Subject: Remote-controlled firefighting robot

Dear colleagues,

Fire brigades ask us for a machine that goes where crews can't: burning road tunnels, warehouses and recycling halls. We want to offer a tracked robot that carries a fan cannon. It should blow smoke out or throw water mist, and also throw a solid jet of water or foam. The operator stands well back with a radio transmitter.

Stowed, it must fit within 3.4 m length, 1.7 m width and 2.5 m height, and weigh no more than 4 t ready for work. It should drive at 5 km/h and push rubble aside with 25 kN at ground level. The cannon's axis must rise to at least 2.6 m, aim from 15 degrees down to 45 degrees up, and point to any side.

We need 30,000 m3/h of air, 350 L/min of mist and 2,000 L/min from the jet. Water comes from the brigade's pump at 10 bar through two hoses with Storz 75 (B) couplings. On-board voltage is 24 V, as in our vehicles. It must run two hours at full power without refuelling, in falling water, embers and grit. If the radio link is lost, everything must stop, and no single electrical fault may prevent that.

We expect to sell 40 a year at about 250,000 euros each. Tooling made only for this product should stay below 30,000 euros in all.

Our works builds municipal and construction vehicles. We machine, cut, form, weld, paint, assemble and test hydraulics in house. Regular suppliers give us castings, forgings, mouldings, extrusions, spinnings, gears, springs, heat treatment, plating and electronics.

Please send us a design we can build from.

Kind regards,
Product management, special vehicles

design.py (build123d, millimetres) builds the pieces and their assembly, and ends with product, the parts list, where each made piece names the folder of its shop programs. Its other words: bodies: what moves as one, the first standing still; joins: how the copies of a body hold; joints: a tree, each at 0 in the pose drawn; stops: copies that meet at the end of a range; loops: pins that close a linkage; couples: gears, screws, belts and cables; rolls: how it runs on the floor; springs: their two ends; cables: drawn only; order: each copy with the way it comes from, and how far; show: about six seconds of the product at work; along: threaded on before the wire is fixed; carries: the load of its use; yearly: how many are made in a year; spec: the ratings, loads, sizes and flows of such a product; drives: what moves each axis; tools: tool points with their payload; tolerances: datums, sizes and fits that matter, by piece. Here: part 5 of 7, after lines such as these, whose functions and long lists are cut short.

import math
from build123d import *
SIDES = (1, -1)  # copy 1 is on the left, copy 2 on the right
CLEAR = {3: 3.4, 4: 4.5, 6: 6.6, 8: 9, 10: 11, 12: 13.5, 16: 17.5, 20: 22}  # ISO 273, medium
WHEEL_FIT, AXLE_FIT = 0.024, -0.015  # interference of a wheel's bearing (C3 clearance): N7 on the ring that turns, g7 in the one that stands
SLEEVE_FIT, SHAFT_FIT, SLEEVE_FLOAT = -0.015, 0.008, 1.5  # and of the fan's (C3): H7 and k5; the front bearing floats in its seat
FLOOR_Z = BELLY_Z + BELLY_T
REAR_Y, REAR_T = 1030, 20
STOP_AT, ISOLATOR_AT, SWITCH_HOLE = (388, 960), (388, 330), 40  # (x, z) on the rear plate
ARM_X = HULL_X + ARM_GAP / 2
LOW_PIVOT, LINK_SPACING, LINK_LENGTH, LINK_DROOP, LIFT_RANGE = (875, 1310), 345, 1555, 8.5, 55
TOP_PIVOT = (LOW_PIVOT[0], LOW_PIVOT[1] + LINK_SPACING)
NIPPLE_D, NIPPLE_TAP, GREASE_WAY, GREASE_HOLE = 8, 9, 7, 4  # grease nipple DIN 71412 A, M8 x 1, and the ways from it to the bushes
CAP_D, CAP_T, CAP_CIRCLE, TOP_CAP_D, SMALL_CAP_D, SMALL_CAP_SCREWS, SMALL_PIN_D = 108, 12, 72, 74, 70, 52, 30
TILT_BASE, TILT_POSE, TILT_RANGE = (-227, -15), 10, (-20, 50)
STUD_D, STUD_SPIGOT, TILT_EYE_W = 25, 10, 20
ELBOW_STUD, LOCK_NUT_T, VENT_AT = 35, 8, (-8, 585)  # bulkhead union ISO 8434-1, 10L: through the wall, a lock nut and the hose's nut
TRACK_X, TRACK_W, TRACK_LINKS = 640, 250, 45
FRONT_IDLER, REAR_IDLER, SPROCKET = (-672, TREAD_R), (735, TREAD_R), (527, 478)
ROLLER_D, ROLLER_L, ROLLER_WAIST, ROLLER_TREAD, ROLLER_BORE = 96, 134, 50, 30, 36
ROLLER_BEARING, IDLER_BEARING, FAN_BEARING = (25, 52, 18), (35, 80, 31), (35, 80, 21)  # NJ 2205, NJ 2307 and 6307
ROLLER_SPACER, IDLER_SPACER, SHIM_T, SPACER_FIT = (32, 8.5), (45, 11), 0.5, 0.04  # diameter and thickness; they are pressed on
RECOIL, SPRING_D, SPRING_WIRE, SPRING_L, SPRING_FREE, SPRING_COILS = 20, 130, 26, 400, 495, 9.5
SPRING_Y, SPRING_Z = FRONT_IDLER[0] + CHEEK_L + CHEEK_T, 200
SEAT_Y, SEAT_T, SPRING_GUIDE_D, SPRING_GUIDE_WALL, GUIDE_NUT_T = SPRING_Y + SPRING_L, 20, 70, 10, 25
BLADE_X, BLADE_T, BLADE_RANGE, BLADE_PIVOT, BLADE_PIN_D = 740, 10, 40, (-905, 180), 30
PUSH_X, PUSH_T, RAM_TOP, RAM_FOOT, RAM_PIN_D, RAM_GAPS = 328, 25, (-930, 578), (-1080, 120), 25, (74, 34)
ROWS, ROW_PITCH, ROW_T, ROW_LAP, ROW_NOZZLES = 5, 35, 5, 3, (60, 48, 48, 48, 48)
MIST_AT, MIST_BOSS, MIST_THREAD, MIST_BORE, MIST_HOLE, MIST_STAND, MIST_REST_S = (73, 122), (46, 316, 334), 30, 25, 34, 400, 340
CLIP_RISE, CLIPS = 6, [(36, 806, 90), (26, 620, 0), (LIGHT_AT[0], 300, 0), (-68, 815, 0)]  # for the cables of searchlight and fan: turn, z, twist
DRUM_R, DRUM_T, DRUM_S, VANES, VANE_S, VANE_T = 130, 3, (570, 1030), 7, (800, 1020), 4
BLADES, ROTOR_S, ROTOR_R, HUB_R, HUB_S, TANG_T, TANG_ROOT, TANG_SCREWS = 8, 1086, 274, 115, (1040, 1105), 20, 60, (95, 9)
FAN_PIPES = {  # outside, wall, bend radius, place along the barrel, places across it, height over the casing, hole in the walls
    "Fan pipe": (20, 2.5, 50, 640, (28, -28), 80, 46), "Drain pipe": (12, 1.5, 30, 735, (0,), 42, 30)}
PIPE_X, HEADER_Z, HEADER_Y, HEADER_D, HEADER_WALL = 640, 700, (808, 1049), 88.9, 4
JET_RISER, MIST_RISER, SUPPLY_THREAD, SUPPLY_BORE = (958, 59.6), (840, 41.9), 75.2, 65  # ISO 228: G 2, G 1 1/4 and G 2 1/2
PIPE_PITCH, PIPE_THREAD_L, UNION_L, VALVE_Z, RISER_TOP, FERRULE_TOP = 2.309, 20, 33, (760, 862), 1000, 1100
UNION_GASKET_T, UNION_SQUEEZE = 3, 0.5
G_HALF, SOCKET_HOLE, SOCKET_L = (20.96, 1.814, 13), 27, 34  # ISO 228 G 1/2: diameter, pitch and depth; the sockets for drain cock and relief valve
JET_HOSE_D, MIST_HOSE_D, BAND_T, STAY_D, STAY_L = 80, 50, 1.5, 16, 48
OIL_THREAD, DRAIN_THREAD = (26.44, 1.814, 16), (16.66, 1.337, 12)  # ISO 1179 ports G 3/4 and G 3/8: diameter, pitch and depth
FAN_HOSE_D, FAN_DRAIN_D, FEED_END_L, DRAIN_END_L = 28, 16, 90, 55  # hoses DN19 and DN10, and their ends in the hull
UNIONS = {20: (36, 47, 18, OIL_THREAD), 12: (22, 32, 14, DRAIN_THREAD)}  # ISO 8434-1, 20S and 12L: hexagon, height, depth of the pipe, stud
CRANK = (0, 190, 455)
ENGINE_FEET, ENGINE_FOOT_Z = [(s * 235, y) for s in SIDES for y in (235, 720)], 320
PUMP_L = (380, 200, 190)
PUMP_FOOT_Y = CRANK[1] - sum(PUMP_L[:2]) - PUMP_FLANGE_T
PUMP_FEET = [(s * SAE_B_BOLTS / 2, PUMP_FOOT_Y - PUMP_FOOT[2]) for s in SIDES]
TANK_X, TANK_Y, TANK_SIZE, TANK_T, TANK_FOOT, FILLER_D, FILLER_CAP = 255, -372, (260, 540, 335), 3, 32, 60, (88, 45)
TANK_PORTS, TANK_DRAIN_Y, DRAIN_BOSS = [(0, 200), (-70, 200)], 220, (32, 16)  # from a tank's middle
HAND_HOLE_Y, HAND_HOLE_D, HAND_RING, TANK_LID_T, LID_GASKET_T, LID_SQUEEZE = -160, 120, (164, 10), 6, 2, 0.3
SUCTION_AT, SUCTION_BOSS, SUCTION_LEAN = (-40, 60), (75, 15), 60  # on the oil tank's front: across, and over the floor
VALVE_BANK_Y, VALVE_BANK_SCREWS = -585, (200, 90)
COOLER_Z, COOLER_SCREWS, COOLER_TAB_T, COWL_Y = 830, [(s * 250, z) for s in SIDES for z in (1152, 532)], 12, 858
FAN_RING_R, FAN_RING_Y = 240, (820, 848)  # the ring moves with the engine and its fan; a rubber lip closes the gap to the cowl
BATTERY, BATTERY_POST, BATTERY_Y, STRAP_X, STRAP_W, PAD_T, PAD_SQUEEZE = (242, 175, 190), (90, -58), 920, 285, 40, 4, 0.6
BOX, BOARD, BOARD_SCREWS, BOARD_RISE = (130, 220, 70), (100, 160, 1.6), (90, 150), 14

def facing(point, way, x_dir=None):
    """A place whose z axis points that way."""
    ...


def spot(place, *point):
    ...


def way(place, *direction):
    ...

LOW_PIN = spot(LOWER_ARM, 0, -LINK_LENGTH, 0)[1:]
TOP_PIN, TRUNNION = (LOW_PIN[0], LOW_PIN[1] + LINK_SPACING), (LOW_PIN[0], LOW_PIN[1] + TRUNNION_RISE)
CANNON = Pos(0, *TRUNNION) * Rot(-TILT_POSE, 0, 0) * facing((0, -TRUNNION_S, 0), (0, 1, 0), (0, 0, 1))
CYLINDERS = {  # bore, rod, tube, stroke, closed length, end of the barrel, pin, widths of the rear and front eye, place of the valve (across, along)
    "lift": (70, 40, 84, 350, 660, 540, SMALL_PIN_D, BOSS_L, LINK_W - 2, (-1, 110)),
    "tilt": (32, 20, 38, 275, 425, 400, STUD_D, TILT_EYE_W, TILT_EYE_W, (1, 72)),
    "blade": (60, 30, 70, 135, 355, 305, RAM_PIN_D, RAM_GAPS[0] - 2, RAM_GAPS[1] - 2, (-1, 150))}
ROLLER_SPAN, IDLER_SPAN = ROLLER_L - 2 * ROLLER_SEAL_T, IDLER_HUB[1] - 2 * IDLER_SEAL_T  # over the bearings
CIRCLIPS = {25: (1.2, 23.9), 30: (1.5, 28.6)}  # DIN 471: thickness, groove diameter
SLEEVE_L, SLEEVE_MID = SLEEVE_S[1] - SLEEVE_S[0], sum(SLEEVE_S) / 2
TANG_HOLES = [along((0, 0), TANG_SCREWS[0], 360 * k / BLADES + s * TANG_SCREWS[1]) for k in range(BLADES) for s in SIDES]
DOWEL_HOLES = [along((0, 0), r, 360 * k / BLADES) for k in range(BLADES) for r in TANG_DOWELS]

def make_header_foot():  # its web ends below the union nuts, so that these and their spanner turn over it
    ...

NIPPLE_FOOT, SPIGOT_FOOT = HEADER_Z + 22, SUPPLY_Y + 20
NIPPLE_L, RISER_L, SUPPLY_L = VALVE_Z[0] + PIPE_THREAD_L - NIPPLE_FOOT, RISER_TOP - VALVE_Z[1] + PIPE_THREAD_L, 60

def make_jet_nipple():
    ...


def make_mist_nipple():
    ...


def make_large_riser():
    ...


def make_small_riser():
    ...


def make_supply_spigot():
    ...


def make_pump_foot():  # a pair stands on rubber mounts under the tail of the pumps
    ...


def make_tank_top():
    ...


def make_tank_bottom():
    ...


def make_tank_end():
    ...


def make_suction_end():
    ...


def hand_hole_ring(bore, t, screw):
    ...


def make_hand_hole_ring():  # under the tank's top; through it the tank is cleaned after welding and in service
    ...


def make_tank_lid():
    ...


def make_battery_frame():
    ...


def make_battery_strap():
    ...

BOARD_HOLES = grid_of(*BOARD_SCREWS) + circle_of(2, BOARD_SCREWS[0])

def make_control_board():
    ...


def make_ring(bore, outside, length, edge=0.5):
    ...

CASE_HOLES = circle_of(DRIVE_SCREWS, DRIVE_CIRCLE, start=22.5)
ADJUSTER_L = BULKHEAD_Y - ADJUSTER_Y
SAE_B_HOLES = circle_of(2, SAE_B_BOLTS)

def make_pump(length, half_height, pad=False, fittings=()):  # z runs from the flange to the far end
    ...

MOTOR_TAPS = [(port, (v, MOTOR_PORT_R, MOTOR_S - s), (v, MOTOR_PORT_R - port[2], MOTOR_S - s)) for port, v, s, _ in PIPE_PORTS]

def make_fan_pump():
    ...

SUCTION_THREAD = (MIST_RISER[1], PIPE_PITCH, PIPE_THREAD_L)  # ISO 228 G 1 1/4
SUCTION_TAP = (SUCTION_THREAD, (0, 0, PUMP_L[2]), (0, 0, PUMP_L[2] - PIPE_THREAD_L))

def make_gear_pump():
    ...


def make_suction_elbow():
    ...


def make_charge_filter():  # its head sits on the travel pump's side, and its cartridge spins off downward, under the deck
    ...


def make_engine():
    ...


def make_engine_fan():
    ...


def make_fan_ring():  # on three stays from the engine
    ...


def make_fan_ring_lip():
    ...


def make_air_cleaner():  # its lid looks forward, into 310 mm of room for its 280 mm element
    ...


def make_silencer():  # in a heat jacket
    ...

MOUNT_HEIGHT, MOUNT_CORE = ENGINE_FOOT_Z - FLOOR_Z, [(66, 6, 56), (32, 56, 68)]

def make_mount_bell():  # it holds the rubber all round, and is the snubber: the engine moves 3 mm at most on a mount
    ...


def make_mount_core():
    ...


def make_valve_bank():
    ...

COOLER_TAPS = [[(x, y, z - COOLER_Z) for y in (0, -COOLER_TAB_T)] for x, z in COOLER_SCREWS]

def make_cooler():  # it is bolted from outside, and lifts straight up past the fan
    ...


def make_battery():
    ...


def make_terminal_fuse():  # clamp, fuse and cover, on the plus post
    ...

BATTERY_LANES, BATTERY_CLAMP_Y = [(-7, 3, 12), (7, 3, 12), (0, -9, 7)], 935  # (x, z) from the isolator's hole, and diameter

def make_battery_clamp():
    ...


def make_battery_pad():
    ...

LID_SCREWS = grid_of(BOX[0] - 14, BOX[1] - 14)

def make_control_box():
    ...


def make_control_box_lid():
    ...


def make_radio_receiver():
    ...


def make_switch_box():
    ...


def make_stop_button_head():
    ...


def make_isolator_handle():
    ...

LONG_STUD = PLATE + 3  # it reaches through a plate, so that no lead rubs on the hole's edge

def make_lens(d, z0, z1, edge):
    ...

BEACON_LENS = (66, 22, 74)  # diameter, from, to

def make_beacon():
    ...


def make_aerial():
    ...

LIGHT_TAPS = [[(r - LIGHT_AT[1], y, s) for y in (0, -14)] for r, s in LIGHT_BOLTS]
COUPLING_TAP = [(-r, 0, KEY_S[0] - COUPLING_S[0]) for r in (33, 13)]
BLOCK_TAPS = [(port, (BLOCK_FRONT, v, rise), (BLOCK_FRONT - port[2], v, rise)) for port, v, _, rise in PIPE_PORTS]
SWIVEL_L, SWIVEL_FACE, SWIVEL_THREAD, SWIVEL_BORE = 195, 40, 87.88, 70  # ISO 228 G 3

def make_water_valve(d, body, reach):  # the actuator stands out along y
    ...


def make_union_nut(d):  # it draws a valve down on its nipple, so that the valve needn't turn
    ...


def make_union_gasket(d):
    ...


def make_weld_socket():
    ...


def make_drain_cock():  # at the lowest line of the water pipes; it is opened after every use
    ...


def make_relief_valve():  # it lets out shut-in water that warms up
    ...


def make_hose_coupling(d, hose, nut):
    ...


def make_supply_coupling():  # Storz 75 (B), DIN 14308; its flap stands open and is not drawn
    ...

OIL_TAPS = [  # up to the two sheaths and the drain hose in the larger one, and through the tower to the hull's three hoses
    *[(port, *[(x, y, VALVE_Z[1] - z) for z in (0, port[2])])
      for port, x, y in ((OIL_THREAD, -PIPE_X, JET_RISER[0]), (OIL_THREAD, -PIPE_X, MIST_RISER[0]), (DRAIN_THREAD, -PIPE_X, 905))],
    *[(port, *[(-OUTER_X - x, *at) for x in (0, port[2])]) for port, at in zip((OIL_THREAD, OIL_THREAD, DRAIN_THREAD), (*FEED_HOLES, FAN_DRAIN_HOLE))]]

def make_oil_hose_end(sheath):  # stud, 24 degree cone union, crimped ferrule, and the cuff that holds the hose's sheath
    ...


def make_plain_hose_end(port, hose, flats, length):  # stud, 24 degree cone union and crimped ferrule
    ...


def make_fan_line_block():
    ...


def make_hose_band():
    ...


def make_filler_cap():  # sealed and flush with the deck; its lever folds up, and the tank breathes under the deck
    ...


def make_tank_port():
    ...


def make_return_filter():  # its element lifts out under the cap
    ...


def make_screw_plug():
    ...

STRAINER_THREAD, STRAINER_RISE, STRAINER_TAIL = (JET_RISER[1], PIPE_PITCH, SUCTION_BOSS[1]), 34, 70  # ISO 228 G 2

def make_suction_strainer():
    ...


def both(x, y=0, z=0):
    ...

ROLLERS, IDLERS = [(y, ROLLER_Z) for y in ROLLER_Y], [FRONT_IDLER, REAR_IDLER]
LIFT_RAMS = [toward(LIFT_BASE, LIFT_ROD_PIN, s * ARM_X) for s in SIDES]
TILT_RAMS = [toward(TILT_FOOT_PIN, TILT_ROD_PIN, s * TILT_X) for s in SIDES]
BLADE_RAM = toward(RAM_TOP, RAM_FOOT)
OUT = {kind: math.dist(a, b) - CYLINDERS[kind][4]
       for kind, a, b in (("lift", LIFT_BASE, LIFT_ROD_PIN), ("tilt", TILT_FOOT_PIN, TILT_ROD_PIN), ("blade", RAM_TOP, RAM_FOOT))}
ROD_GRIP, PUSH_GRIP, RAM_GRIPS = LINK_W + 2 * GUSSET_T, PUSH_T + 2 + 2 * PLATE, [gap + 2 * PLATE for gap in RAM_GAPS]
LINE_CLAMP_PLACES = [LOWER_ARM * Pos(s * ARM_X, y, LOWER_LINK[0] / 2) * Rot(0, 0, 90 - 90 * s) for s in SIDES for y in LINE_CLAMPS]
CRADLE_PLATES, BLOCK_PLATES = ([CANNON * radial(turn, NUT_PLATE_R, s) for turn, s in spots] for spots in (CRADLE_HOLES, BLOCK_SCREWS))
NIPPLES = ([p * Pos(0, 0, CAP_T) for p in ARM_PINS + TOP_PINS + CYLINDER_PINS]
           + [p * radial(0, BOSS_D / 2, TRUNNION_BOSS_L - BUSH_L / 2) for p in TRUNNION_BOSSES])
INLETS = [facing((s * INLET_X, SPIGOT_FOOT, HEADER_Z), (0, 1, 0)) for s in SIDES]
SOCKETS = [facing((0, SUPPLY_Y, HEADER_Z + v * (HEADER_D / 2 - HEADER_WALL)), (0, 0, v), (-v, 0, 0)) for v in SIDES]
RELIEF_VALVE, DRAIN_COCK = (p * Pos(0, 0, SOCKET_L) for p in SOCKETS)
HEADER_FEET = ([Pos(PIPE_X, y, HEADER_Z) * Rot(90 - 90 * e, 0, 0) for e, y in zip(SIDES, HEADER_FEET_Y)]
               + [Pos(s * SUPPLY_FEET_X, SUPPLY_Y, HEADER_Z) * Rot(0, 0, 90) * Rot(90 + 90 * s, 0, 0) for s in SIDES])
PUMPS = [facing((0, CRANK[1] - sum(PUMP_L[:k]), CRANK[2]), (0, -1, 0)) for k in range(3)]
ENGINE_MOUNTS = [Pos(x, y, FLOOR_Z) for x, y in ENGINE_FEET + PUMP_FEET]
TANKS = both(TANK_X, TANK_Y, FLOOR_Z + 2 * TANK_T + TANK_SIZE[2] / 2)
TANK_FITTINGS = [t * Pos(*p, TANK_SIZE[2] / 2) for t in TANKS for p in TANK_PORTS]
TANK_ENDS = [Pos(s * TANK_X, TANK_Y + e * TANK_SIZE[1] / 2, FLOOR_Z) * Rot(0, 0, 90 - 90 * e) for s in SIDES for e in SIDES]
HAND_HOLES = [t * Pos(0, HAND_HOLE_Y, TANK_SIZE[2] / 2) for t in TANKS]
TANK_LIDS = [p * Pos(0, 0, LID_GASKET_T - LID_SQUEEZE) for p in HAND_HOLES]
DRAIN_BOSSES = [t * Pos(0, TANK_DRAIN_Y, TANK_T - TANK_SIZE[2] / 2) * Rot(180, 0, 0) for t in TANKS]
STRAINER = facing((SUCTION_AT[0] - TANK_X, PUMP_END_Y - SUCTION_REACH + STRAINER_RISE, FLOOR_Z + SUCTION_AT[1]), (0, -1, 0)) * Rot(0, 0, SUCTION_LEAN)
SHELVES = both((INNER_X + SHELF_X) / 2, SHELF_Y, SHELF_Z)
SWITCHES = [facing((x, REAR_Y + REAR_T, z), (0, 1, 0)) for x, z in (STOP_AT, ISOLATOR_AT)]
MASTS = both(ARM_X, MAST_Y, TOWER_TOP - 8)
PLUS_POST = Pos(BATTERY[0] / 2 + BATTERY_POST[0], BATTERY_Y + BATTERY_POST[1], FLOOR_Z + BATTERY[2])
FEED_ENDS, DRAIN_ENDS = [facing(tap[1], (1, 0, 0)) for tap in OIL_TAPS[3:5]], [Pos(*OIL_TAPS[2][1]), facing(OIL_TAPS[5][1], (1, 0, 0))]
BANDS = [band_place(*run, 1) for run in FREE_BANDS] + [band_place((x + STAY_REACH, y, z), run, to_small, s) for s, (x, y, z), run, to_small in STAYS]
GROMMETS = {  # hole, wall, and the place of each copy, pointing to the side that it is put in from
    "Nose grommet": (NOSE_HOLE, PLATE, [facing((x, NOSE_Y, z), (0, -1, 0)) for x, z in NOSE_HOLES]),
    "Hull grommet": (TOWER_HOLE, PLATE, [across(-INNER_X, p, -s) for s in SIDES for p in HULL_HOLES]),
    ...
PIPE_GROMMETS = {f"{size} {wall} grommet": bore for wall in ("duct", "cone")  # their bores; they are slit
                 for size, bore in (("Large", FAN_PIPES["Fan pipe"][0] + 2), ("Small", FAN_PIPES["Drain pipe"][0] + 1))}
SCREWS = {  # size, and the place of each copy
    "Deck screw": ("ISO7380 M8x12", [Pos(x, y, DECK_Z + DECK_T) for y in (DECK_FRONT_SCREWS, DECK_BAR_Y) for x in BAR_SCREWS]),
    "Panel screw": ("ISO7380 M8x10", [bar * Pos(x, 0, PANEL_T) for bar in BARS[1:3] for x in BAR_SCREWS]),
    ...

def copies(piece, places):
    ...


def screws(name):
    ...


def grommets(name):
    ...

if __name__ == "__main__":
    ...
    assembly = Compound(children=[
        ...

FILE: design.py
        *copies(make_header_foot(), HEADER_FEET),  # Header foot
        *copies(make_supply_spigot(), INLETS),  # Supply spigot
        *copies(make_supply_coupling(), [p * Pos(0, 0, SUPPLY_L - PIPE_THREAD_L) for p in INLETS]),  # Supply coupling
        *copies(make_weld_socket(), SOCKETS),  # Weld socket
        RELIEF_VALVE * make_relief_valve(),  # Relief valve-1
        DRAIN_COCK * Rot(0, 0, 180) * make_drain_cock(),  # Drain cock-1
        Pos(PIPE_X, JET_RISER[0], NIPPLE_FOOT) * make_jet_nipple(),  # Jet nipple-1
        Pos(PIPE_X, MIST_RISER[0], NIPPLE_FOOT) * make_mist_nipple(),  # Mist nipple-1
        Pos(PIPE_X, JET_RISER[0], NIPPLE_FOOT + NIPPLE_L) * make_union_gasket(JET_RISER[1]),  # Jet valve gasket-1
        Pos(PIPE_X, MIST_RISER[0], NIPPLE_FOOT + NIPPLE_L) * make_union_gasket(MIST_RISER[1]),  # Mist valve gasket-1
        Pos(PIPE_X, JET_RISER[0], VALVE_Z[0]) * make_water_valve(JET_RISER[1], 92, 105),  # Jet valve-1
        Pos(PIPE_X, MIST_RISER[0], VALVE_Z[0]) * make_water_valve(MIST_RISER[1], 68, -76),  # Mist valve-1
        Pos(PIPE_X, JET_RISER[0], VALVE_Z[0]) * make_union_nut(JET_RISER[1]),  # Jet valve nut-1

        Pos(PIPE_X, MIST_RISER[0], VALVE_Z[0]) * make_union_nut(MIST_RISER[1]),  # Mist valve nut-1
        Pos(PIPE_X, JET_RISER[0], RISER_TOP - RISER_L) * make_large_riser(),  # Large riser-1
        Pos(PIPE_X, MIST_RISER[0], RISER_TOP - RISER_L) * make_small_riser(),  # Small riser-1
        Pos(PIPE_X, JET_RISER[0], RISER_TOP - PIPE_THREAD_L) * make_hose_coupling(JET_RISER[1], JET_HOSE_D, 95),  # Large hose coupling-1
        Pos(PIPE_X, MIST_RISER[0], RISER_TOP - PIPE_THREAD_L) * make_hose_coupling(MIST_RISER[1], MIST_HOSE_D, 55),  # Small hose coupling-1
        make_fan_line_block(),  # Fan line block-1
        Pos(*OIL_TAPS[0][1]) * make_oil_hose_end(JET_HOSE_D),  # Fan return hose end-1
        Pos(*OIL_TAPS[1][1]) * make_oil_hose_end(MIST_HOSE_D),  # Fan pressure hose end-1
        *copies(make_plain_hose_end(OIL_THREAD, FAN_HOSE_D, UNIONS[20][0], FEED_END_L), FEED_ENDS),  # Fan feed hose end
        *copies(make_plain_hose_end(DRAIN_THREAD, FAN_DRAIN_D, UNIONS[12][0], DRAIN_END_L), DRAIN_ENDS),  # Fan drain hose end
        *copies(make_hose_band(), BANDS),  # Hose band

        Pos(*CRANK) * make_engine(),  # Diesel engine-1
        facing((0, CRANK[1] + 625, COOLER_Z), (0, 1, 0)) * make_engine_fan(),  # Engine fan-1
        Pos(*CRANK) * make_air_cleaner(),  # Air cleaner-1
        Pos(*CRANK) * make_silencer(),  # Silencer-1
        Pos(*CRANK) * make_fan_ring(),  # Fan ring-1
        facing((0, FAN_RING_Y[1], COOLER_Z), (0, 1, 0)) * make_fan_ring_lip(),  # Fan ring lip-1
        *copies(make_mount_bell(), ENGINE_MOUNTS),  # Engine mount bell
        *copies(make_mount_core(), ENGINE_MOUNTS),  # Engine mount core
        *copies(make_pump_foot(), [Pos(x, PUMP_FOOT_Y, ENGINE_FOOT_Z) for x, _ in PUMP_FEET]),  # Pump foot
        PUMPS[0] * make_pump(PUMP_L[0], 75, pad=True),  # Travel pump-1
        PUMPS[0] * make_charge_filter(),  # Charge filter-1
        PUMPS[1] * make_fan_pump(),  # Fan pump-1
        PUMPS[2] * make_gear_pump(),  # Gear pump-1
        PUMPS[2] * Pos(0, 0, PUMP_L[2]) * make_suction_elbow(),  # Suction elbow-1
        Pos(0, VALVE_BANK_Y, FLOOR_Z) * make_valve_bank(),  # Valve bank-1
        Pos(0, REAR_Y, COOLER_Z) * make_cooler(),  # Cooler-1
        *copies(make_tank_top(), TANKS),  # Tank top
        *copies(make_tank_bottom(), [t * Rot(0, 180, 0) for t in TANKS]),  # Tank bottom
        *copies(make_tank_end(), TANK_ENDS[:3]),  # Tank end
        TANK_ENDS[3] * make_suction_end(),  # Suction end-1
        STRAINER * Pos(0, 0, -SUCTION_BOSS[1]) * make_ring(STRAINER_THREAD[0], *SUCTION_BOSS),  # Suction boss-1
        STRAINER * make_suction_strainer(),  # Suction strainer-1
        *copies(make_ring(G_HALF[0], *DRAIN_BOSS), DRAIN_BOSSES),  # Drain boss
        *copies(make_screw_plug(), [p * Pos(0, 0, DRAIN_BOSS[1]) for p in DRAIN_BOSSES]),  # Drain plug
        *copies(make_hand_hole_ring(), [p * Pos(0, 0, -TANK_T - HAND_RING[1]) for p in HAND_HOLES]),  # Hand hole ring
        *copies(hand_hole_ring(HAND_HOLE_D, LID_GASKET_T, CLEAR[8]), HAND_HOLES),  # Hand hole gasket
        TANK_LIDS[0] * make_tank_lid(),  # Tank lid-1
        TANK_LIDS[1] * make_return_filter(),  # Return filter-1
        *copies(make_filler_cap(), [t * Pos(0, 0, TANK_SIZE[2] / 2) for t in TANKS]),  # Filler cap
        *copies(make_tank_port(), TANK_FITTINGS),  # Tank port
        *copies(make_battery(), both(BATTERY[0] / 2, BATTERY_Y, FLOOR_Z)),  # Battery
        Pos(0, BATTERY_Y, FLOOR_Z) * make_battery_frame(),  # Battery frame-1
        PLUS_POST * make_terminal_fuse(),  # Terminal fuse-1
        Pos(ISOLATOR_AT[0], BATTERY_CLAMP_Y, ISOLATOR_AT[1]) * make_battery_clamp(),  # Battery cable clamp-1
        Pos(0, BATTERY_Y, FLOOR_Z) * make_battery_strap(),  # Battery strap-1
        Pos(0, BATTERY_Y, FLOOR_Z + BATTERY[2] + PAD_T - PAD_SQUEEZE) * make_battery_pad(),  # Battery pad-1
        SHELVES[0] * make_control_box(),  # Control box-1
        SHELVES[0] * Pos(0, 0, BOX[2]) * make_control_box_lid(),  # Control box lid-1
        SHELVES[0] * Pos(0, 0, BOARD_RISE) * make_control_board(),  # Control board-1
        SHELVES[1] * make_radio_receiver(),  # Radio receiver-1
        SWITCHES[0] * make_switch_box(),  # Emergency stop button-1
        SWITCHES[0] * make_stop_button_head(),  # Emergency stop head-1
        SWITCHES[1] * make_switch_box(),  # Battery isolator-1
        SWITCHES[1] * make_isolator_handle(),  # Isolator handle-1
        MASTS[0] * make_aerial(),  # Aerial-1
        MASTS[1] * make_beacon(),  # Beacon-1
        MASTS[1] * make_lens(*BEACON_LENS, 1),  # Beacon lens-1
        *grommets("Nose grommet"),  # Nose grommet
        *grommets("Hull grommet"),  # Hull grommet
        *grommets("Tower grommet"),  # Tower grommet
        *grommets("Upright grommet"),  # Upright grommet
        *grommets("Filler collar"),  # Filler collar
        *grommets("Switch grommet"),  # Switch grommet
        *grommets("Large duct grommet"),  # Large duct grommet
        *grommets("Large cone grommet"),  # Large cone grommet
        *grommets("Small duct grommet"),  # Small duct grommet
        *grommets("Small cone grommet"),  # Small cone grommet

        *screws("Deck screw"),  # Deck screw, thread lock
        *screws("Panel screw"),  # Panel screw, thread lock
        *screws("Hood screw"),  # Hood screw, thread lock
        *screws("Hatch screw"),  # Hatch screw, thread lock
        *screws("Grille screw"),  # Grille screw, thread lock
        *screws("Cover screw"),  # Cover screw, thread lock
        *screws("Tower cap screw"),  # Tower cap screw, thread lock
        *screws("Top cap screw"),  # Top cap screw, thread lock
        *screws("Cylinder cap screw"),  # Cylinder cap screw, thread lock
        *screws("Upright cap screw"),  # Upright cap screw, thread lock
        *screws("Bracket screw"),  # Bracket screw, thread lock
        *screws("Roller bolt"),  # Roller bolt, thread lock
        *screws("Access screw"),  # Access screw, thread lock
        *screws("Mount bolt"),  # Mount bolt, thread lock
        *screws("Drive screw"),  # Drive screw, thread lock
        *screws("Sprocket screw"),  # Sprocket screw, thread lock
        *screws("Axle set screw"),  # Axle set screw, thread lock
        *screws("Recoil bolt"),  # Recoil bolt, thread lock
        *screws("Seat screw"),  # Seat screw, thread lock
        *screws("Engine bolt"),  # Engine bolt, thread lock
        *screws("Engine mount bolt"),  # Engine mount bolt, thread lock
        *screws("Sump hatch screw"),  # Sump hatch screw, thread lock
        *screws("Hand hole screw"),  # Hand hole screw, thread lock
        *screws("Pump bolt"),  # Pump bolt, thread lock
        *screws("Gear pump bolt"),  # Gear pump bolt, thread lock
        *screws("Pump foot bolt"),  # Pump foot bolt, thread lock
        *screws("Tank bolt"),  # Tank bolt, thread lock
        *screws("Strap bolt"),  # Strap bolt, thread lock
        *screws("Cooler bolt"),  # Cooler bolt, thread lock
        *screws("Header bolt"),  # Header bolt, thread lock
        *screws("Supply pipe bolt"),  # Supply pipe bolt, thread lock
        *screws("Valve bank screw"),  # Valve bank screw, thread lock
        *screws("Box screw"),  # Box screw, thread lock
        *screws("Switch screw"),  # Switch screw, thread lock
        *screws("Board screw"),  # Board screw, thread lock
        *screws("Lid screw"),  # Lid screw, thread lock
        *screws("Ring screw"),  # Ring screw, thread lock
        *screws("Cradle screw"),  # Cradle screw, thread lock
        *screws("Barrel screw"),  # Barrel screw, thread lock
        *screws("Lever screw"),  # Lever screw, thread lock
        *screws("Lever plug"),  # Lever plug, thread lock
        *screws("Guard screw"),  # Guard screw, thread lock
        *screws("Drum screw"),  # Drum screw, thread lock
        *screws("Block screw"),  # Block screw, thread lock
        *screws("Light screw"),  # Light screw, thread lock
        *screws("Motor screw"),  # Motor screw, thread lock
        *screws("Sleeve screw"),  # Sleeve screw, thread lock
        *screws("Blade screw"),  # Blade screw, thread lock
        *screws("Coupling set screw"),  # Coupling set screw, thread lock
        *screws("Hub screw"),  # Hub screw, thread lock
    ])


RED, BLACK, WHITE, GREY, STAINLESS, STEEL, ZINC = "#c8101c paint", "#15181c paint", "#e9ebee paint", "#2b3038 paint", "stainless steel", "bright steel", "zinc steel"
S235, S355, DC01, C45, CRMO = "mild steel S235", "structural steel S355", "steel DC01", "steel C45", "alloy steel 42CrMo4"
V2A, ALU = "stainless steel 304", "aluminium 6061-T6"


def thread(d, pitch, start, end, male=False):
    return {"male": male, "d": d, "pitch": pitch, "from": start, "to": end}


def pipe_threads(d, length, male, ends=(0, 1)):  # these, the nozzles and the mist elbow are set with thread sealant, which is not drawn
    return [thread(d, PIPE_PITCH, (0, 0, end * length), (0, 0, abs(end * length - PIPE_THREAD_L)), male) for end in ends]


def stud(d, length=12, pitch=1.5):
    return [thread(d, pitch, (0, 0, 0), (0, 0, -length), True)]


def port_stud(port):
    return stud(port[0], port[2], port[1])


def port_taps(taps):
    return [thread(*port[:2], *ends) for port, *ends in taps]


def pad_threads(place):
    return [thread(12, 1.75, spot(place, *p, 0), spot(place, *p, -22)) for p in SAE_B_HOLES]


def piece(name):
    """Every screw is set with medium thread lock."""
    return f"{name}, thread lock" if name in SCREWS else name


def made(material, finish, *names):
    return {name: {"folder": name.lower().replace(" ", "_"), "material": material, "finish": finish} for name in names}


def bought(name, material, finish, grams, threads=None):
    return {"bought": name, "material": material, "finish": finish, "grams": grams, **({"threads": threads} if threads else {})}


ENGINE = ("diesel engine, 4 cylinders, turbocharged, 50 kW at 2600 rpm, 24 V starter and alternator, with controller and relays, filters, "
          "fan with its ring, air cleaner and jacketed silencer")
ENGINE_MOUNT = "captive engine mount with flange, M12 socket, 600 N/mm each way, snubbed at 3 mm"
TRAVEL_PUMP = "tandem closed-circuit piston pump 2 x 28 cm3, SAE B, four 24 V 18 W solenoids, brake release valve, charge relief and 10 micron charge filter"
FINAL_DRIVE = "final drive 2500 N m: hydraulic piston motor 18 cm3, 300 bar, with planetary reducer 33:1, spring brake and speed encoder"
FAN_DRIVE = "hydraulic piston motor 28 cm3, SAE B, 250 bar, 25 kW at 2600 rpm, with speed encoder"
RAM = {kind: "hydraulic cylinder {}/{} x {}, {} bar, with bushed eyes, holding valves and position encoder".format(c[0], c[1], c[3], 200) for kind, c in CYLINDERS.items()}
ROLLER_RACE, BRONZE = "cylindrical roller bearing NJ 2205 E C3, 25 x 52 x 18, packed with grease", "phosphor bronze"
IDLER_RACE = "cylindrical roller bearing NJ 2307 E C3, 35 x 80 x 31, static rating 98 kN, packed with grease"
FAN_RACE = "stainless ball bearing 6307-2RS C3, 35 x 80 x 21"
VALVE = {use: f"motorised ball valve G {size} with union nut, spring return to shut, 16 bar, 24 V 12 W" for use, size in (("Jet", "2"), ("Mist", "1 1/4"))}
SWIVEL = "rotary swivel joint DN65, 25 bar, G 3 to hose union, with two ball races and lip seals"
ISOLATOR = "battery isolator switch, two poles, 24 V 250 A, with 15 A fuse on the second for the controls"
ENCLOSURE = "die-cast enclosure IP66, 220 x 130 x 74, with lid, gasket, vent and eight cable glands"

PIECES = {
    **made(S355, RED, "Hull side", "Rear plate", "Tower inner plate", "Tower outer plate", "Tower back", "Tower step", "Tower lid", "Nose lug", "Ram lug",
           "Tilt lever", "Trunnion boss", "Towing eye"),
    **made(S235, RED, "Nose plate", "Shelf", "Cover tab", "Hood", "Rear grille", "Fan casing", "Lip guard", "Nose fender", "Duct rib", "Bell rim", "Hose rest",
           "Inlet curb", "Rain cap"),
    **made(DC01, RED, "Nose cone", "Barrel cone", "Inlet bell", "Inlet ring"),
    **made(S235, WHITE, "Side hatch", "Left cover wall", "Right cover wall", "Cover face"),
    **made(S235, BLACK, "Belly pan", "Cross bar", "Access cover", "Mouldboard", "Blade back", "Upper link half", "Lower link half", "Lamp bracket", "Light lug",
           "Hose stay", "Battery strap", "Battery frame", "Pump foot",
           "Tank top", "Tank bottom", "Tank end", "Suction end", "Hand hole ring", "Tank lid", "Sump hatch"),
    **made(S355, BLACK, "Frame plate", "Frame lid", "Frame bulkhead", "Guide bar", "Mount stub", "Mount flange", "Drive plate", "Drive rib", "Idler cheek",
           "Yoke plate", "Spring guide", "Guide nut", "Spring seat", "Bolt lock",
           "Blade end", "Push arm", "Blade lug", "Link boss", "Gusset", "Arm tie", "Upright outer plate", "Upright inner plate", "Left upright front",
           "Right upright front", "Upright lid",
           "Tilt bracket", "Bracket rib", "Cylinder stud", "Top cap"),
    **made("wear steel 450 HB", BLACK, "Sprocket", "Cutting edge"),
    **made(CRMO, "#3a1416 paint", "Track roller"),
    **made("ductile iron", BLACK, "Idler"),
    **made("spring steel", BLACK, "Recoil spring"),
    **made(CRMO, "blackened steel", "Roller axle", "Idler axle", "Fan shaft"),
    **made(CRMO, BLACK, "Arm pin", "Trunnion pin", "Top pin", "Cylinder pin"),
    **made(S235, GREY, "Fan duct", "Duct collar", "Motor drum", "Stator vane", "Motor bulkhead", "Spindle bulkhead", "Drum ring", "Drum cover", "Bearing cap",
           "Small nut plate", "Large nut plate"),
    **made(S355, GREY, "Bearing sleeve"),
    **made(S355, ZINC, *FAN_PIPES),
    **made(ALU, "anodised aluminium", "Fan hub", "Clamp disc"),
    **made("aluminium A356", "aluminium", "Fan blade"),
    **made(V2A, RED, "Jet pipe", "Jet collar"),
    **made(V2A, STAINLESS, "Deck cover", "Louvre panel", "Inlet guard", "First nozzle band", "Second nozzle band", "Third nozzle band", "Fourth nozzle band",
           "Fifth nozzle band", "Ring face",
           "Ring jacket", "Ring back", "Mist boss", "Jet cradle", "Jet tip", "Shaft washer", "Water header", "Header cap", "Header foot", "Supply spigot",
           "Jet nipple", "Mist nipple",
           "Large riser", "Small riser", "Supply pipe", "Straightener vane", "Roller spacer", "Idler spacer"),
    **made("FR4", "green", "Control board"),
    **{piece(name): {"bought": size, "finish": STAINLESS if size.startswith("ISO7380") else ZINC} for name, (size, _) in SCREWS.items()},
    "Adjuster nut": {"bought": "ISO4032 M20"},
    "Idler shim": bought("shim ring DIN 988 35 x 45 x 0.5", "steel", STEEL, 2.4),
    "Lamp nut": {"bought": "ISO4035 M16x1.5"},
    "Bulkhead nut": {"bought": "ISO4035 M16x1.5"},
    "Balance washer": {"bought": "ISO7089 M8"},
    "Blade dowel": bought("slotted spring pin ISO 8752 8 x 30, heavy duty, stainless", "stainless spring steel", STEEL, 7),
    "Grease nipple": bought("grease nipple DIN 71412 A, M8 x 1", "steel", ZINC, 5, stud(NIPPLE_D, 5.5, 1)),
    "Bracket dowel": bought("slotted spring pin ISO 8752 12 x 24, heavy duty, 104 kN", "spring steel", "blackened steel", 13),
    "Line clamp": bought("weld-on line clamp with rubber inserts, for two 10 mm hoses and a 7 mm cable", S235, BLACK, 70),
    "Cable clip": bought("weld-on cable clip, 7 mm", S235, RED, 15),
    "Rubber track": bought("rubber track 250 x 86 x 45, flame-retardant, with steel cords and cores", "rubber NR", "#26272a rubber", 135000),
    "Final drive case": bought(FINAL_DRIVE, "cast iron", BLACK, 28000, [thread(10, 1.5, (*p, 0), (*p, 25)) for p in CASE_HOLES]),
    "Final drive hub": bought(FINAL_DRIVE, "cast iron", "#6e3128 paint", 17000),
    "Roller bearing inner ring": bought(ROLLER_RACE, "bearing steel 100Cr6", STEEL, 50),
    "Roller bearing outer ring": bought(ROLLER_RACE, "bearing steel 100Cr6", STEEL, 115),
    "Roller seal": bought("radial shaft seal with dust lip DIN 3760 AS 32 x 52 x 6", "rubber NBR", "black rubber", 14),
    "Idler bearing inner ring": bought(IDLER_RACE, "bearing steel 100Cr6", STEEL, 210),
    "Idler bearing outer ring": bought(IDLER_RACE, "bearing steel 100Cr6", STEEL, 520),
    "Idler seal": bought("radial shaft seal with dust lip DIN 3760 AS 45 x 80 x 8", "rubber NBR", "black rubber", 45),
    "Fan bearing inner ring": bought(FAN_RACE, "stainless steel 440C", STEEL, 150),
    "Fan bearing outer ring": bought(FAN_RACE, "stainless steel 440C", STEEL, 310),
    "Track adjuster": bought("grease track adjuster, 40 mm piston, 60 mm stroke, 50 kN, with grease valve", "steel", BLACK, 4800,
                             [thread(20, 2.5, (0, 0, ADJUSTER_L), (0, 0, ADJUSTER_L + 38), True)]),
    "Blade bush": bought("wrapped bronze bush with grease pockets 30 x 34 x 20", BRONZE, "bronze", 34),
    "Link bush": bought("wrapped bronze bush with grease pockets 50 x 55 x 40", BRONZE, "bronze", 140),
    "Trunnion bush": bought("wrapped bronze bush with grease pockets and hole 50 x 55 x 40", BRONZE, "bronze", 140),
    "Trunnion plug": bought("cup plug DIN 443, 52", V2A, STAINLESS, 55),
    **{name: bought(f"clevis pin {d} with circlip groove and grease nipple, grip {grip}, hardened", "hardened steel", ZINC, round(d * d * grip / 130))
       for name, d, grip in (("Blade pin", BLADE_PIN_D, PUSH_GRIP), ("Upper ram pin", RAM_PIN_D, RAM_GRIPS[0]), ("Lower ram pin", RAM_PIN_D, RAM_GRIPS[1]),
                             ("Rod pin", SMALL_PIN_D, ROD_GRIP))},
    **{name: {**bought(f"shaft circlip DIN 471 {d} x {CIRCLIPS[d][0]}", "stainless spring steel", STEEL, round(d * d / 260, 1)), "flexible": True}
       for name, d in (("Blade pin circlip", BLADE_PIN_D), ("Ram pin circlip", RAM_PIN_D), ("Rod pin circlip", SMALL_PIN_D), ("Stud circlip", STUD_D))},
    **{f"{kind.title()} cylinder barrel": bought(RAM[kind], "steel", BLACK, grams) for kind, grams in (("lift", 14000), ("tilt", 1900), ("blade", 6200))},
    **{f"{kind.title()} cylinder rod": bought(RAM[kind], "steel, hard chromed", "chrome", grams)
       for kind, grams in (("lift", 7500), ("tilt", 1100), ("blade", 2500))},
    "Bulkhead elbow": bought("hydraulic bulkhead elbow 10L, M16 x 1.5", "steel", ZINC, 130, stud(16, ELBOW_STUD)),
    "Cable gland": bought("cable gland M20 x 1.5 with 18 mm thread, IP68", "nickel-plated brass", "chrome", 35, stud(20, LONG_STUD)),
    "Camera": bought("camera 24 V 3 W, IP68, M16 stud 18 long", "stainless steel", STAINLESS, 380, stud(16, LONG_STUD)),
    "Warning lamp": bought("LED warning lamp 24 V 6 W, IP67, M16 stud", "aluminium", "#d8dadc paint", 330, stud(16)),
    "Warning lamp lens": bought("LED warning lamp 24 V 6 W, IP67, M16 stud", "PC", "#d8452a plastic", 10),
    "Searchlight": bought("LED searchlight 24 V 15 W, IP67", "aluminium", BLACK, 1300, [thread(8, 1.25, *ends) for ends in LIGHT_TAPS]),
    "Searchlight ring": bought("LED searchlight 24 V 15 W, IP67", "stainless steel", STAINLESS, 150),
    "Front nozzle": bought("mist nozzle M10 x 1, hollow cone, 1.8 L/min at 10 bar", "stainless steel", "#8a8c8e paint", 9,
                           [thread(10, 1, (0, 0, 0), (0, 0, -ROW_T - 2), True)]),
    "Mist nozzle": bought("flush mist nozzle M10 x 1 with ruby insert, 1.8 L/min at 10 bar", "stainless steel", "#4a1418 paint", 8,
                          [thread(10, 1, (0, 0, 0), (0, 0, -ROW_T - 2), True)]),
    "Mist elbow": bought("swept hose elbow with strainer and union, M30 x 1.5 to DN32", "stainless steel", STAINLESS, 2200,
                         [thread(MIST_THREAD, 1.5, (0, 0, 0), (0, 0, -16), True)]),
    "Jet elbow": bought("butt-weld elbow 90 degrees, 100 x 3", V2A, RED, 1270),
    "Jet band": bought("bolted band clamp 108 x 10", V2A, STAINLESS, 50),
    "Supply elbow": bought("butt-weld elbow 90 degrees, short radius, 88.9 x 4", V2A, STAINLESS, 1000),
    "Jet union": bought("weld nipple 100 x 3 to G 3, with octagon and face seal", V2A, STAINLESS, 1500,
                        [thread(SWIVEL_THREAD, PIPE_PITCH, (0, 0, SWIVEL_FACE), (0, 0, SWIVEL_FACE + PIPE_THREAD_L), True)]),
    "Jet swivel body": bought(SWIVEL, V2A, STAINLESS, 3100, [thread(SWIVEL_THREAD, PIPE_PITCH, (0, 0, SWIVEL_FACE), (0, 0, SWIVEL_FACE + PIPE_THREAD_L))]),
    "Jet swivel rotor": bought(SWIVEL, V2A, STAINLESS, 3300),
    "Fan valve block": bought("hydraulic anti-cavitation and relief valve block, 350 bar, with a drain way and two swivel hose ends DN19 with sheath cuffs",
                              "steel", BLACK, 12000, port_taps(BLOCK_TAPS)),
    "Large pipe union": bought("stud union ISO 8434-1, 20S x G 3/4, with ED seal, cutting ring and nut, 400 bar", "steel", ZINC, 250, port_stud(OIL_THREAD)),
    "Small pipe union": bought("stud union ISO 8434-1, 12L x G 3/8, with ED seal, cutting ring and nut", "steel", ZINC, 70, port_stud(DRAIN_THREAD)),
    "Fan motor": bought(FAN_DRIVE, "cast iron", GREY, 12500, port_taps(MOTOR_TAPS)),
    "Fan motor shaft": bought(FAN_DRIVE, "steel", STEEL, 560),
    "Fan coupling": bought("jaw coupling size 28, 160 N m, SAE B spline to 28 mm keyed bore", "steel", STEEL, 1700, [thread(8, 1.25, *COUPLING_TAP)]),
    "Key": bought("parallel key DIN 6885 A 8 x 7 x 36", C45, STEEL, 15),
    "Supply coupling": bought("Storz 75 (B) coupling with non-return flap, G 2 1/2 female", "aluminium", "aluminium", 1000, pipe_threads(SUPPLY_THREAD, 0, False, (0,))),
    **{f"{use} valve": bought(VALVE[use], "stainless steel", STAINLESS, grams, pipe_threads(d, VALVE_Z[1] - VALVE_Z[0], False, (1,)))
       for use, d, grams in (("Jet", JET_RISER[1], 3200), ("Mist", MIST_RISER[1], 1900))},
    **{f"{use} valve nut": bought(VALVE[use], "stainless steel", STAINLESS, grams, pipe_threads(d, 0, False, (0,)))
       for use, d, grams in (("Jet", JET_RISER[1], 300), ("Mist", MIST_RISER[1], 200))},
    **{f"{use} valve gasket": bought(f"flat gasket for a G {size} union, {round(d) - 3} x {round(d) - 10} x {UNION_GASKET_T}, 16 bar", "rubber EPDM", "black rubber", 2)
       for use, size, d in (("Jet", "2", JET_RISER[1]), ("Mist", "1 1/4", MIST_RISER[1]))},
    "Weld socket": bought("weld socket G 1/2, EN 10241", V2A, STAINLESS, 60, [thread(*G_HALF[:2], (0, 0, SOCKET_L), (0, 0, 0))]),
    "Drain cock": bought("drain ball cock G 1/2, 40 bar", "stainless steel", STAINLESS, 180, port_stud(G_HALF)),
    "Relief valve": bought("safety valve G 1/2 for water, set to 14 bar", "stainless steel", STAINLESS, 300, port_stud(G_HALF)),
    "Fan line block": bought("hydraulic junction block, 420 bar, two ways ISO 1179 G 3/4 and one G 3/8", "steel", ZINC, 13500, port_taps(OIL_TAPS)),
    "Fan feed hose end": bought("hydraulic hose end DN19, 400 bar: G 3/4 stud with ED seal, 20S cone union and ferrule", "steel", ZINC, 450, port_stud(OIL_THREAD)),
    "Fan drain hose end": bought("hydraulic hose end DN10: G 3/8 stud with ED seal, 12L cone union and ferrule", "steel", ZINC, 110, port_stud(DRAIN_THREAD)),
    **{name: bought(f"hydraulic hose end DN19, 400 bar: G 3/4 stud with ED seal, 25S cone union, ferrule and cuff for a {d} mm sheath", "steel", ZINC, grams,
                    port_stud(OIL_THREAD))
       for name, d, grams in (("Fan return hose end", JET_HOSE_D, 2000), ("Fan pressure hose end", MIST_HOSE_D, 1600))},
    "Large hose coupling": bought("hose union G 2 female with ferrule", "stainless steel", STAINLESS, 1700, pipe_threads(JET_RISER[1], 0, False, (0,))),
    "Small hose coupling": bought("hose union G 1 1/4 female with ferrule", "stainless steel", STAINLESS, 950, pipe_threads(MIST_RISER[1], 0, False, (0,))),
    "Hose band": bought("twin hose band clamp 80 and 50 mm", V2A, STAINLESS, 80),
    "Diesel engine": bought(ENGINE, "cast iron", GREY, 285000, pad_threads(facing((0, 0, 0), (0, -1, 0)))),
    "Engine fan": bought(ENGINE, "PA6-GF30", "black plastic", 1500),
    "Air cleaner": bought(ENGINE, "PP", "black plastic", 3500),
    "Silencer": bought(ENGINE, "stainless steel", STAINLESS, 14000),
    "Fan ring": bought(ENGINE, "steel", BLACK, 2800),
    "Fan ring lip": bought(ENGINE, "rubber EPDM", "black rubber", 110),
    "Engine mount bell": bought(ENGINE_MOUNT, "steel", ZINC, 950),
    "Engine mount core": bought(ENGINE_MOUNT, "rubber NR", "black rubber", 650, [thread(12, 1.75, (0, 0, MOUNT_HEIGHT), (0, 0, MOUNT_HEIGHT - 22))]),
    "Travel pump": bought(TRAVEL_PUMP, "cast iron", BLACK, 48000, pad_threads(Pos(0, 0, PUMP_L[0]))),
    "Charge filter": bought(TRAVEL_PUMP, "steel", WHITE, 3000),
    "Fan pump": bought("closed-circuit piston pump 30 cm3, SAE B, 24 V 18 W solenoid, with two port elbows", "cast iron", BLACK, 26000,
                       pad_threads(Pos(0, 0, PUMP_L[1]))),
    "Gear pump": bought("double gear pump, SAE B, 11 cm3 for the cylinders and 17 cm3 for the charge, with outlet elbow", "aluminium", "aluminium", 8500,
                        port_taps([SUCTION_TAP])),
    "Suction elbow": bought("swept hose elbow DN32 on a G 1 1/4 stud, with ED seal and swivel nut", "steel", ZINC, 1000, port_stud(SUCTION_THREAD)),
    "Valve bank": bought("proportional valve bank, three spools, relief 200 bar, six 24 V 18 W solenoids", "cast iron", BLACK, 19000),
    "Cooler": bought("radiator and oil cooler pack with fan cowl, 60 kW", "aluminium", BLACK, 42000, [thread(10, 1.5, *ends) for ends in COOLER_TAPS]),

    "Filler cap": bought("weld-on filler neck 60 with side breather and sealed flush cap with fold-flat lever", S235, ZINC, 600),
    "Tank port": bought("weld-on tank elbow with dip tube", S235, ZINC, 600),
    "Suction boss": bought("weld-in tank boss G 2", S235, ZINC, 200, [thread(*STRAINER_THREAD[:2], (0, 0, SUCTION_BOSS[1]), (0, 0, 0))]),
    "Suction strainer": bought("screw-in suction strainer G 2, 125 micron, 100 L/min, with seal and swivel elbow DN32", "steel", ZINC, 1100,
                               port_stud(STRAINER_THREAD)),
    "Drain boss": bought("weld-in tank boss G 1/2", S235, ZINC, 60, [thread(*G_HALF[:2], (0, 0, DRAIN_BOSS[1]), (0, 0, 0))]),
    "Drain plug": bought("screw plug DIN 908 G 1/2 with sealing ring and magnet", "steel", ZINC, 45, port_stud(G_HALF)),
    "Hand hole gasket": bought("flange gasket 164 x 120 x 2, six holes", "rubber NBR", "black rubber", 25),
    "Return filter": bought("in-tank return filter, 10 micron, 80 L/min, with bypass valve and clogging indicator", "aluminium", "aluminium", 1900),
    "Battery": bought("lead-acid starter battery 12 V 60 Ah, L2", "PP", "black plastic", 17000),
    "Battery pad": bought("self-adhesive rubber strip 40 x 4", "rubber EPDM", "black rubber", 90),
    "Terminal fuse": bought("battery post clamp with 250 A fuse, 58 V, and insulating cover", "PA6-GF30", "red plastic", 160),
    "Battery cable clamp": bought("weld-on line clamp with rubber inserts, for two 12 mm cables and one of 7", S235, BLACK, 130),
    **{name: bought(f"{'slit ' * (name in PIPE_GROMMETS)}rubber grommet for a {hole} mm hole in {wall} mm plate", "rubber NBR", "black rubber",
                    round(hole * (wall + 14) / 90))
       for name, (hole, wall, _) in GROMMETS.items()},
    "Control box": bought(ENCLOSURE, "aluminium", "#9a9ea2 paint", 1050, [thread(3, 0.5, (*p, BOARD_RISE), (*p, BOARD_RISE - 9)) for p in BOARD_HOLES]
                          + [thread(4, 0.7, (*p, BOX[2]), (*p, BOX[2] - 12)) for p in LID_SCREWS]),
    "Control box lid": bought("lid with gasket for the die-cast enclosure", "aluminium", "#9a9ea2 paint", 310),
    "Radio receiver": bought("radio receiver with two stop relays, video transmitter and CAN hub, 24 V 12 W, IP66", "PA6-GF30", "yellow plastic", 1800),
    "Emergency stop button": bought("emergency stop button station, 40 mm head, twist release, 2 NC 10 A", "PA6-GF30", "yellow plastic", 180),
    "Emergency stop head": bought("emergency stop button station, 40 mm head, twist release, 2 NC 10 A", "PC", "red plastic", 15),
    "Battery isolator": bought(ISOLATOR, "PA6-GF30", "black plastic", 350),
    "Isolator handle": bought(ISOLATOR, "PA6-GF30", "red plastic", 20),
    "Aerial": bought("radio aerial with M20 stud 18 long", "ASA", "#8d8f93 plastic", 220, stud(20, LONG_STUD)),
    "Beacon": bought("LED beacon 24 V 8 W, amber, M20 stud 18 long", "PC", "black plastic", 150, stud(20, LONG_STUD)),
    "Beacon lens": bought("LED beacon 24 V 8 W, amber, M20 stud 18 long", "PC", "#f07818 plastic", 60),
}
for name, d, length, ends in (("Jet nipple", JET_RISER[1], NIPPLE_L, (1,)), ("Mist nipple", MIST_RISER[1], NIPPLE_L, (1,)),
                              ("Large riser", JET_RISER[1], RISER_L, (0, 1)),
                              ("Small riser", MIST_RISER[1], RISER_L, (0, 1)), ("Supply spigot", SUPPLY_THREAD, SUPPLY_L, (1,))):
    PIECES[name]["threads"] = pipe_threads(d, length, True, ends)


def held_to(band, d, *heights):
    return {"features": [{"at": (d / 2, 0, z), "size": band} for z in heights]}


def both_ends(length):
    return [s * (length / 2 - 8) for s in SIDES]


TOLERANCES = {  # the bearing seats, about their sizes as drawn
    "Track roller": held_to("JS7", ROLLER_BEARING[1] - WHEEL_FIT, *both_ends(ROLLER_L)),
    "Roller axle": held_to("js7", ROLLER_BEARING[0] + AXLE_FIT, *both_ends(ROLLER_SPAN)),
    "Idler": held_to("JS7", IDLER_BEARING[1] - WHEEL_FIT, *both_ends(IDLER_SPAN)),
    "Idler axle": held_to("js7", IDLER_BEARING[0] + AXLE_FIT, *both_ends(IDLER_SPAN)),
    "Bearing sleeve": held_to("JS7", FAN_BEARING[1] - SLEEVE_FIT, *both_ends(SLEEVE_L)),
    "Fan shaft": held_to("js5", FAN_BEARING[0] + SHAFT_FIT, *[SLEEVE_MID + z for z in both_ends(SLEEVE_L)]),
    "Roller spacer": held_to("JS7", ROLLER_BEARING[0] + AXLE_FIT - SPACER_FIT, ROLLER_SPACER[1] / 2),
    "Idler spacer": held_to("JS7", IDLER_BEARING[0] + AXLE_FIT - SPACER_FIT, IDLER_SPACER[1] / 2),
    "together": [["Tilt bracket", "Upright inner plate"]]}


# What moves, and what holds

LEFT, RIGHT = 0, 1
SIDE_NAMES = ("left", "right")
X_AXIS, RAISE, FORE, AFT, ABOVE, BELOW = (1, 0, 0), (-1, 0, 0), (0, -1, 0), (0, 1, 0), (0, 0, 1), (0, 0, -1)
MOUTHWARD, INLETWARD, CANNON_UP = way(CANNON, 0, 0, -1), way(CANNON, 0, 0, 1), way(CANNON, 1, 0, 0)


def of(k, count, *names):
    """The k-th set of so many copies of each piece: those of one side, wheel or boss."""
    return [f"{piece(name)}-{k * count + n + 1}" for name in names for n in range(count)]


def one(k, name):
    return f"{piece(name)}-{k + 1}"


def all_screws(*names):
    return [copy for name in names for copy in of(0, len(SCREWS[name][1]), name)]


def side_screws(k, name):
    return of(k, len(SCREWS[name][1]) // 2, name)


BAND_NAMES = [f"{n} nozzle band-1" for n in ("First", "Second", "Third", "Fourth", "Fifth")]
NOZZLE_NAMES = of(0, ROW_NOZZLES[0], "Front nozzle") + of(0, sum(ROW_NOZZLES[1:]), "Mist nozzle")
CASING_NUTS = of(0, len(CRADLE_PLATES), "Small nut plate") + of(0, len(BLOCK_PLATES), "Large nut plate")
BARREL_NUTS, BOSS_NIPPLES = of(1, 2, "Large nut plate"), of(len(NIPPLES) // 2 - 1, 2, "Grease nipple")
ROTOR_SMALLS = of(0, len(DOWEL_HOLES), "Blade dowel"), of(0, len(TANG_HOLES), "Balance washer")
TANK_END_NAMES = (["Tank end-1", "Tank end-2"], ["Tank end-3", "Suction end-1"])
BODIES = {
    "hull": [],
    "blade": [*of(0, 1, "Mouldboard", "Blade back", "Cutting edge", "Lower ram pin"), *of(0, 2, "Blade end", "Push arm", "Blade lug", "Blade bush"),
              "Ram pin circlip-2"],
    "lower arm": [*of(0, 4, "Lower link half", "Gusset"), *of(0, 2, "Rod pin", "Rod pin circlip"), *of(0, len(LINE_CLAMP_PLACES), "Line clamp"),
                  *[c for n in (1, 3) for c in of(n, 2, "Link boss") + of(n, 4, "Link bush")], "Arm tie-1", "Hose stay-3", "Hose band-6"],
    "cannon": [*of(0, 1, "Nose cone", "Barrel cone", "Fan casing", "Inlet bell", "Inlet ring", "Fan duct", "Duct collar", "Bell rim", "Inlet guard"),
               *of(0, 1, "Lip guard", "Nose fender", "Ring face", "Ring jacket", "Ring back", "Mist boss", "Mist elbow", "Hose rest", "Light lug", "Searchlight"),
               *of(0, 1, "Searchlight ring", "Jet cradle", "Jet pipe", "Jet tip", "Jet collar", "Jet band", "Jet elbow", "Jet union", "Jet swivel body"),
               *of(0, 1, "Motor drum", "Motor bulkhead", "Spindle bulkhead", "Drum ring", "Drum cover", "Fan motor", "Bearing sleeve", "Bearing cap"),
               "Fan valve block-1", "Drain pipe-1", *of(0, 2, "Fan pipe", "Small pipe union"), *of(0, 4, "Large pipe union"),
               *of(0, 2, "Duct rib", "Trunnion boss", "Trunnion bush", "Trunnion plug", "Tilt lever", "Fan bearing outer ring", "Straightener vane"), *of(0, VANES, "Stator vane"),
               *[c for name in PIPE_GROMMETS for c in of(0, len(GROMMETS[name][2]), name)],
               *of(0, len(CLIPS), "Cable clip"), *BAND_NAMES, *NOZZLE_NAMES, *CASING_NUTS, *BARREL_NUTS, *BOSS_NIPPLES,
               *[f"{name}-{n}" for name in ("Cylinder stud", "Stud circlip") for n in (2, 4)],
               *all_screws("Ring screw", "Cradle screw", "Guard screw", "Drum screw", "Block screw", "Light screw", "Motor screw", "Sleeve screw",
                           "Barrel screw", "Lever screw", "Lever plug")],
    "fan": [*of(0, 1, "Fan motor shaft", "Fan coupling", "Fan shaft", "Fan hub", "Clamp disc", "Shaft washer"), *of(0, BLADES, "Fan blade"),
            *of(0, 2, "Key", "Fan bearing inner ring"), *ROTOR_SMALLS[0], *ROTOR_SMALLS[1], *all_screws("Blade screw", "Hub screw", "Coupling set screw")],
    "jet hose end": ["Jet swivel rotor-1"],
}
JOINTS, LOOPS, STOPS, SPRINGS = [], [], [], []


def hinge(name, on, moves, at, axis=RAISE, **more):
    JOINTS.append({"name": name, "type": "hinge", "on": on, "moves": moves, "at": at, "axis": axis, **more})


def cylinder(name, kind, k, place, on, works):
    """A barrel that swings on its pin, its rod, and the pin in the rod's eye."""
    barrel, rod_ = one(k, f"{kind.title()} cylinder barrel"), one(k, f"{kind.title()} cylinder rod")
    BODIES.update({f"{name} barrel": [barrel], f"{name} rod": [rod_]})
    hinge(f"{name} barrel", on, f"{name} barrel", spot(place, 0, 0, 0))
    JOINTS.append({"name": f"{name} rod", "type": "slide", "on": f"{name} barrel", "moves": f"{name} rod", "at": spot(place, 0, 0, 0),
                   "axis": way(place, 0, 0, 1),
                   "range": [round(-OUT[kind], 2), round(CYLINDERS[kind][3] - OUT[kind], 2)]})
    LOOPS.append({"between": [f"{name} rod", works], "at": spot(place, 0, 0, CYLINDERS[kind][4] + OUT[kind]), "axis": X_AXIS})


hinge("lift", "hull", "lower arm", (0, *LOW_PIVOT), range=[0, LIFT_RANGE])
hinge("blade", "hull", "blade", (0, *BLADE_PIVOT), range=[0, BLADE_RANGE])
cylinder("blade", "blade", 0, BLADE_RAM, "hull", "blade")
for k, (s, side) in enumerate(zip(SIDES, SIDE_NAMES)):
    BODIES[f"{side} upper link"] = of(k, 2, "Upper link half") + of(2 * k, 2, "Link boss") + of(2 * k, 4, "Link bush")
    BODIES[f"{side} upright"] = (of(k, 1, "Upright outer plate", "Upright inner plate", "Upright lid", "Tilt bracket", "Bracket rib", "Trunnion pin", "Cable gland")
                                 + of(2 * k, 1, "Cylinder stud", "Stud circlip")
                                 + [f"{side.title()} upright front-1"] + of(k, 3, "Arm pin")[1:] + of(k, 3, "Grease nipple")[1:]
                                 + of(k, 2, "Bulkhead elbow", "Bulkhead nut", "Bracket dowel")
                                 + side_screws(k, "Upright cap screw") + side_screws(k, "Bracket screw"))
    hinge(f"{side} upright", "lower arm", f"{side} upright", (s * ARM_X, *LOW_PIN))
    hinge(f"{side} upper link", "hull", f"{side} upper link", (s * ARM_X, *TOP_PIVOT))
    LOOPS.append({"between": [f"{side} upper link", f"{side} upright"], "at": (s * ARM_X, *TOP_PIN), "axis": X_AXIS})
    cylinder(f"{side} lift", "lift", k, LIFT_RAMS[k], "hull", "lower arm")
    cylinder(f"{side} tilt", "tilt", k, TILT_RAMS[k], f"{side} upright", "cannon")

    BODIES[f"{side} sprocket"] = of(k, 1, "Final drive hub", "Sprocket") + side_screws(k, "Sprocket screw")
    hinge(f"{side} sprocket", "hull", f"{side} sprocket", (s * TRACK_X, *SPROCKET), X_AXIS)
    BODIES[f"{side} yoke"] = [*of(2 * k, 2, "Idler cheek", "Idler bearing inner ring", "Idler spacer", "Axle set screw"), one(2 * k, "Idler axle"),
                              *of(k, 1, "Yoke plate", "Spring guide", "Guide nut", "Recoil spring", "Recoil bolt")]
    JOINTS.append({"name": f"{side} recoil", "type": "slide", "on": "hull", "moves": f"{side} yoke", "at": (s * TRACK_X, *FRONT_IDLER), "axis": AFT,
                   "range": [0, RECOIL]})
    STOPS += [{"joint": f"{side} recoil", "at": at, "between": of(k, 1, name, "Spring seat")} for at, name in ((0, "Recoil bolt"), (RECOIL, "Guide nut"))]
    SPRINGS.append({"copy": one(k, "Recoil spring"), "from": ["hull", (s * TRACK_X, SEAT_Y, SPRING_Z)],
                    "to": [f"{side} yoke", (s * TRACK_X, SPRING_Y, SPRING_Z)]})
    for n, (end, on) in enumerate((("front", f"{side} yoke"), ("rear", "hull"))):
        BODIES[f"{side} {end} idler"] = [one(2 * k + n, "Idler")] + of(2 * k + n, 2, "Idler bearing outer ring", "Idler seal")
        hinge(f"{side} {end} idler", on, f"{side} {end} idler", (s * TRACK_X, *IDLERS[n]), X_AXIS)
    for n, centre in enumerate(ROLLERS):
        BODIES[f"{side} roller {n + 1}"] = [one(5 * k + n, "Track roller")] + of(5 * k + n, 2, "Roller bearing outer ring", "Roller seal")
        hinge(f"{side} roller {n + 1}", "hull", f"{side} roller {n + 1}", (s * TRACK_X, *centre), X_AXIS)
BODIES["left upright"] += of(0, 1, "Lamp bracket", "Camera", "Warning lamp", "Warning lamp lens", "Lamp nut", "Upright grommet")
# Bands 1 to 3 only tie the two water hoses together and go where these go; each is listed with the nearest body
BODIES["lower arm"] += ["Hose band-1", "Hose band-2"]
BODIES["left upright"] += ["Hose band-3"]
hinge("tilt", "left upright", "cannon", (ARM_X, *TRUNNION), range=[limit - TILT_POSE for limit in TILT_RANGE])
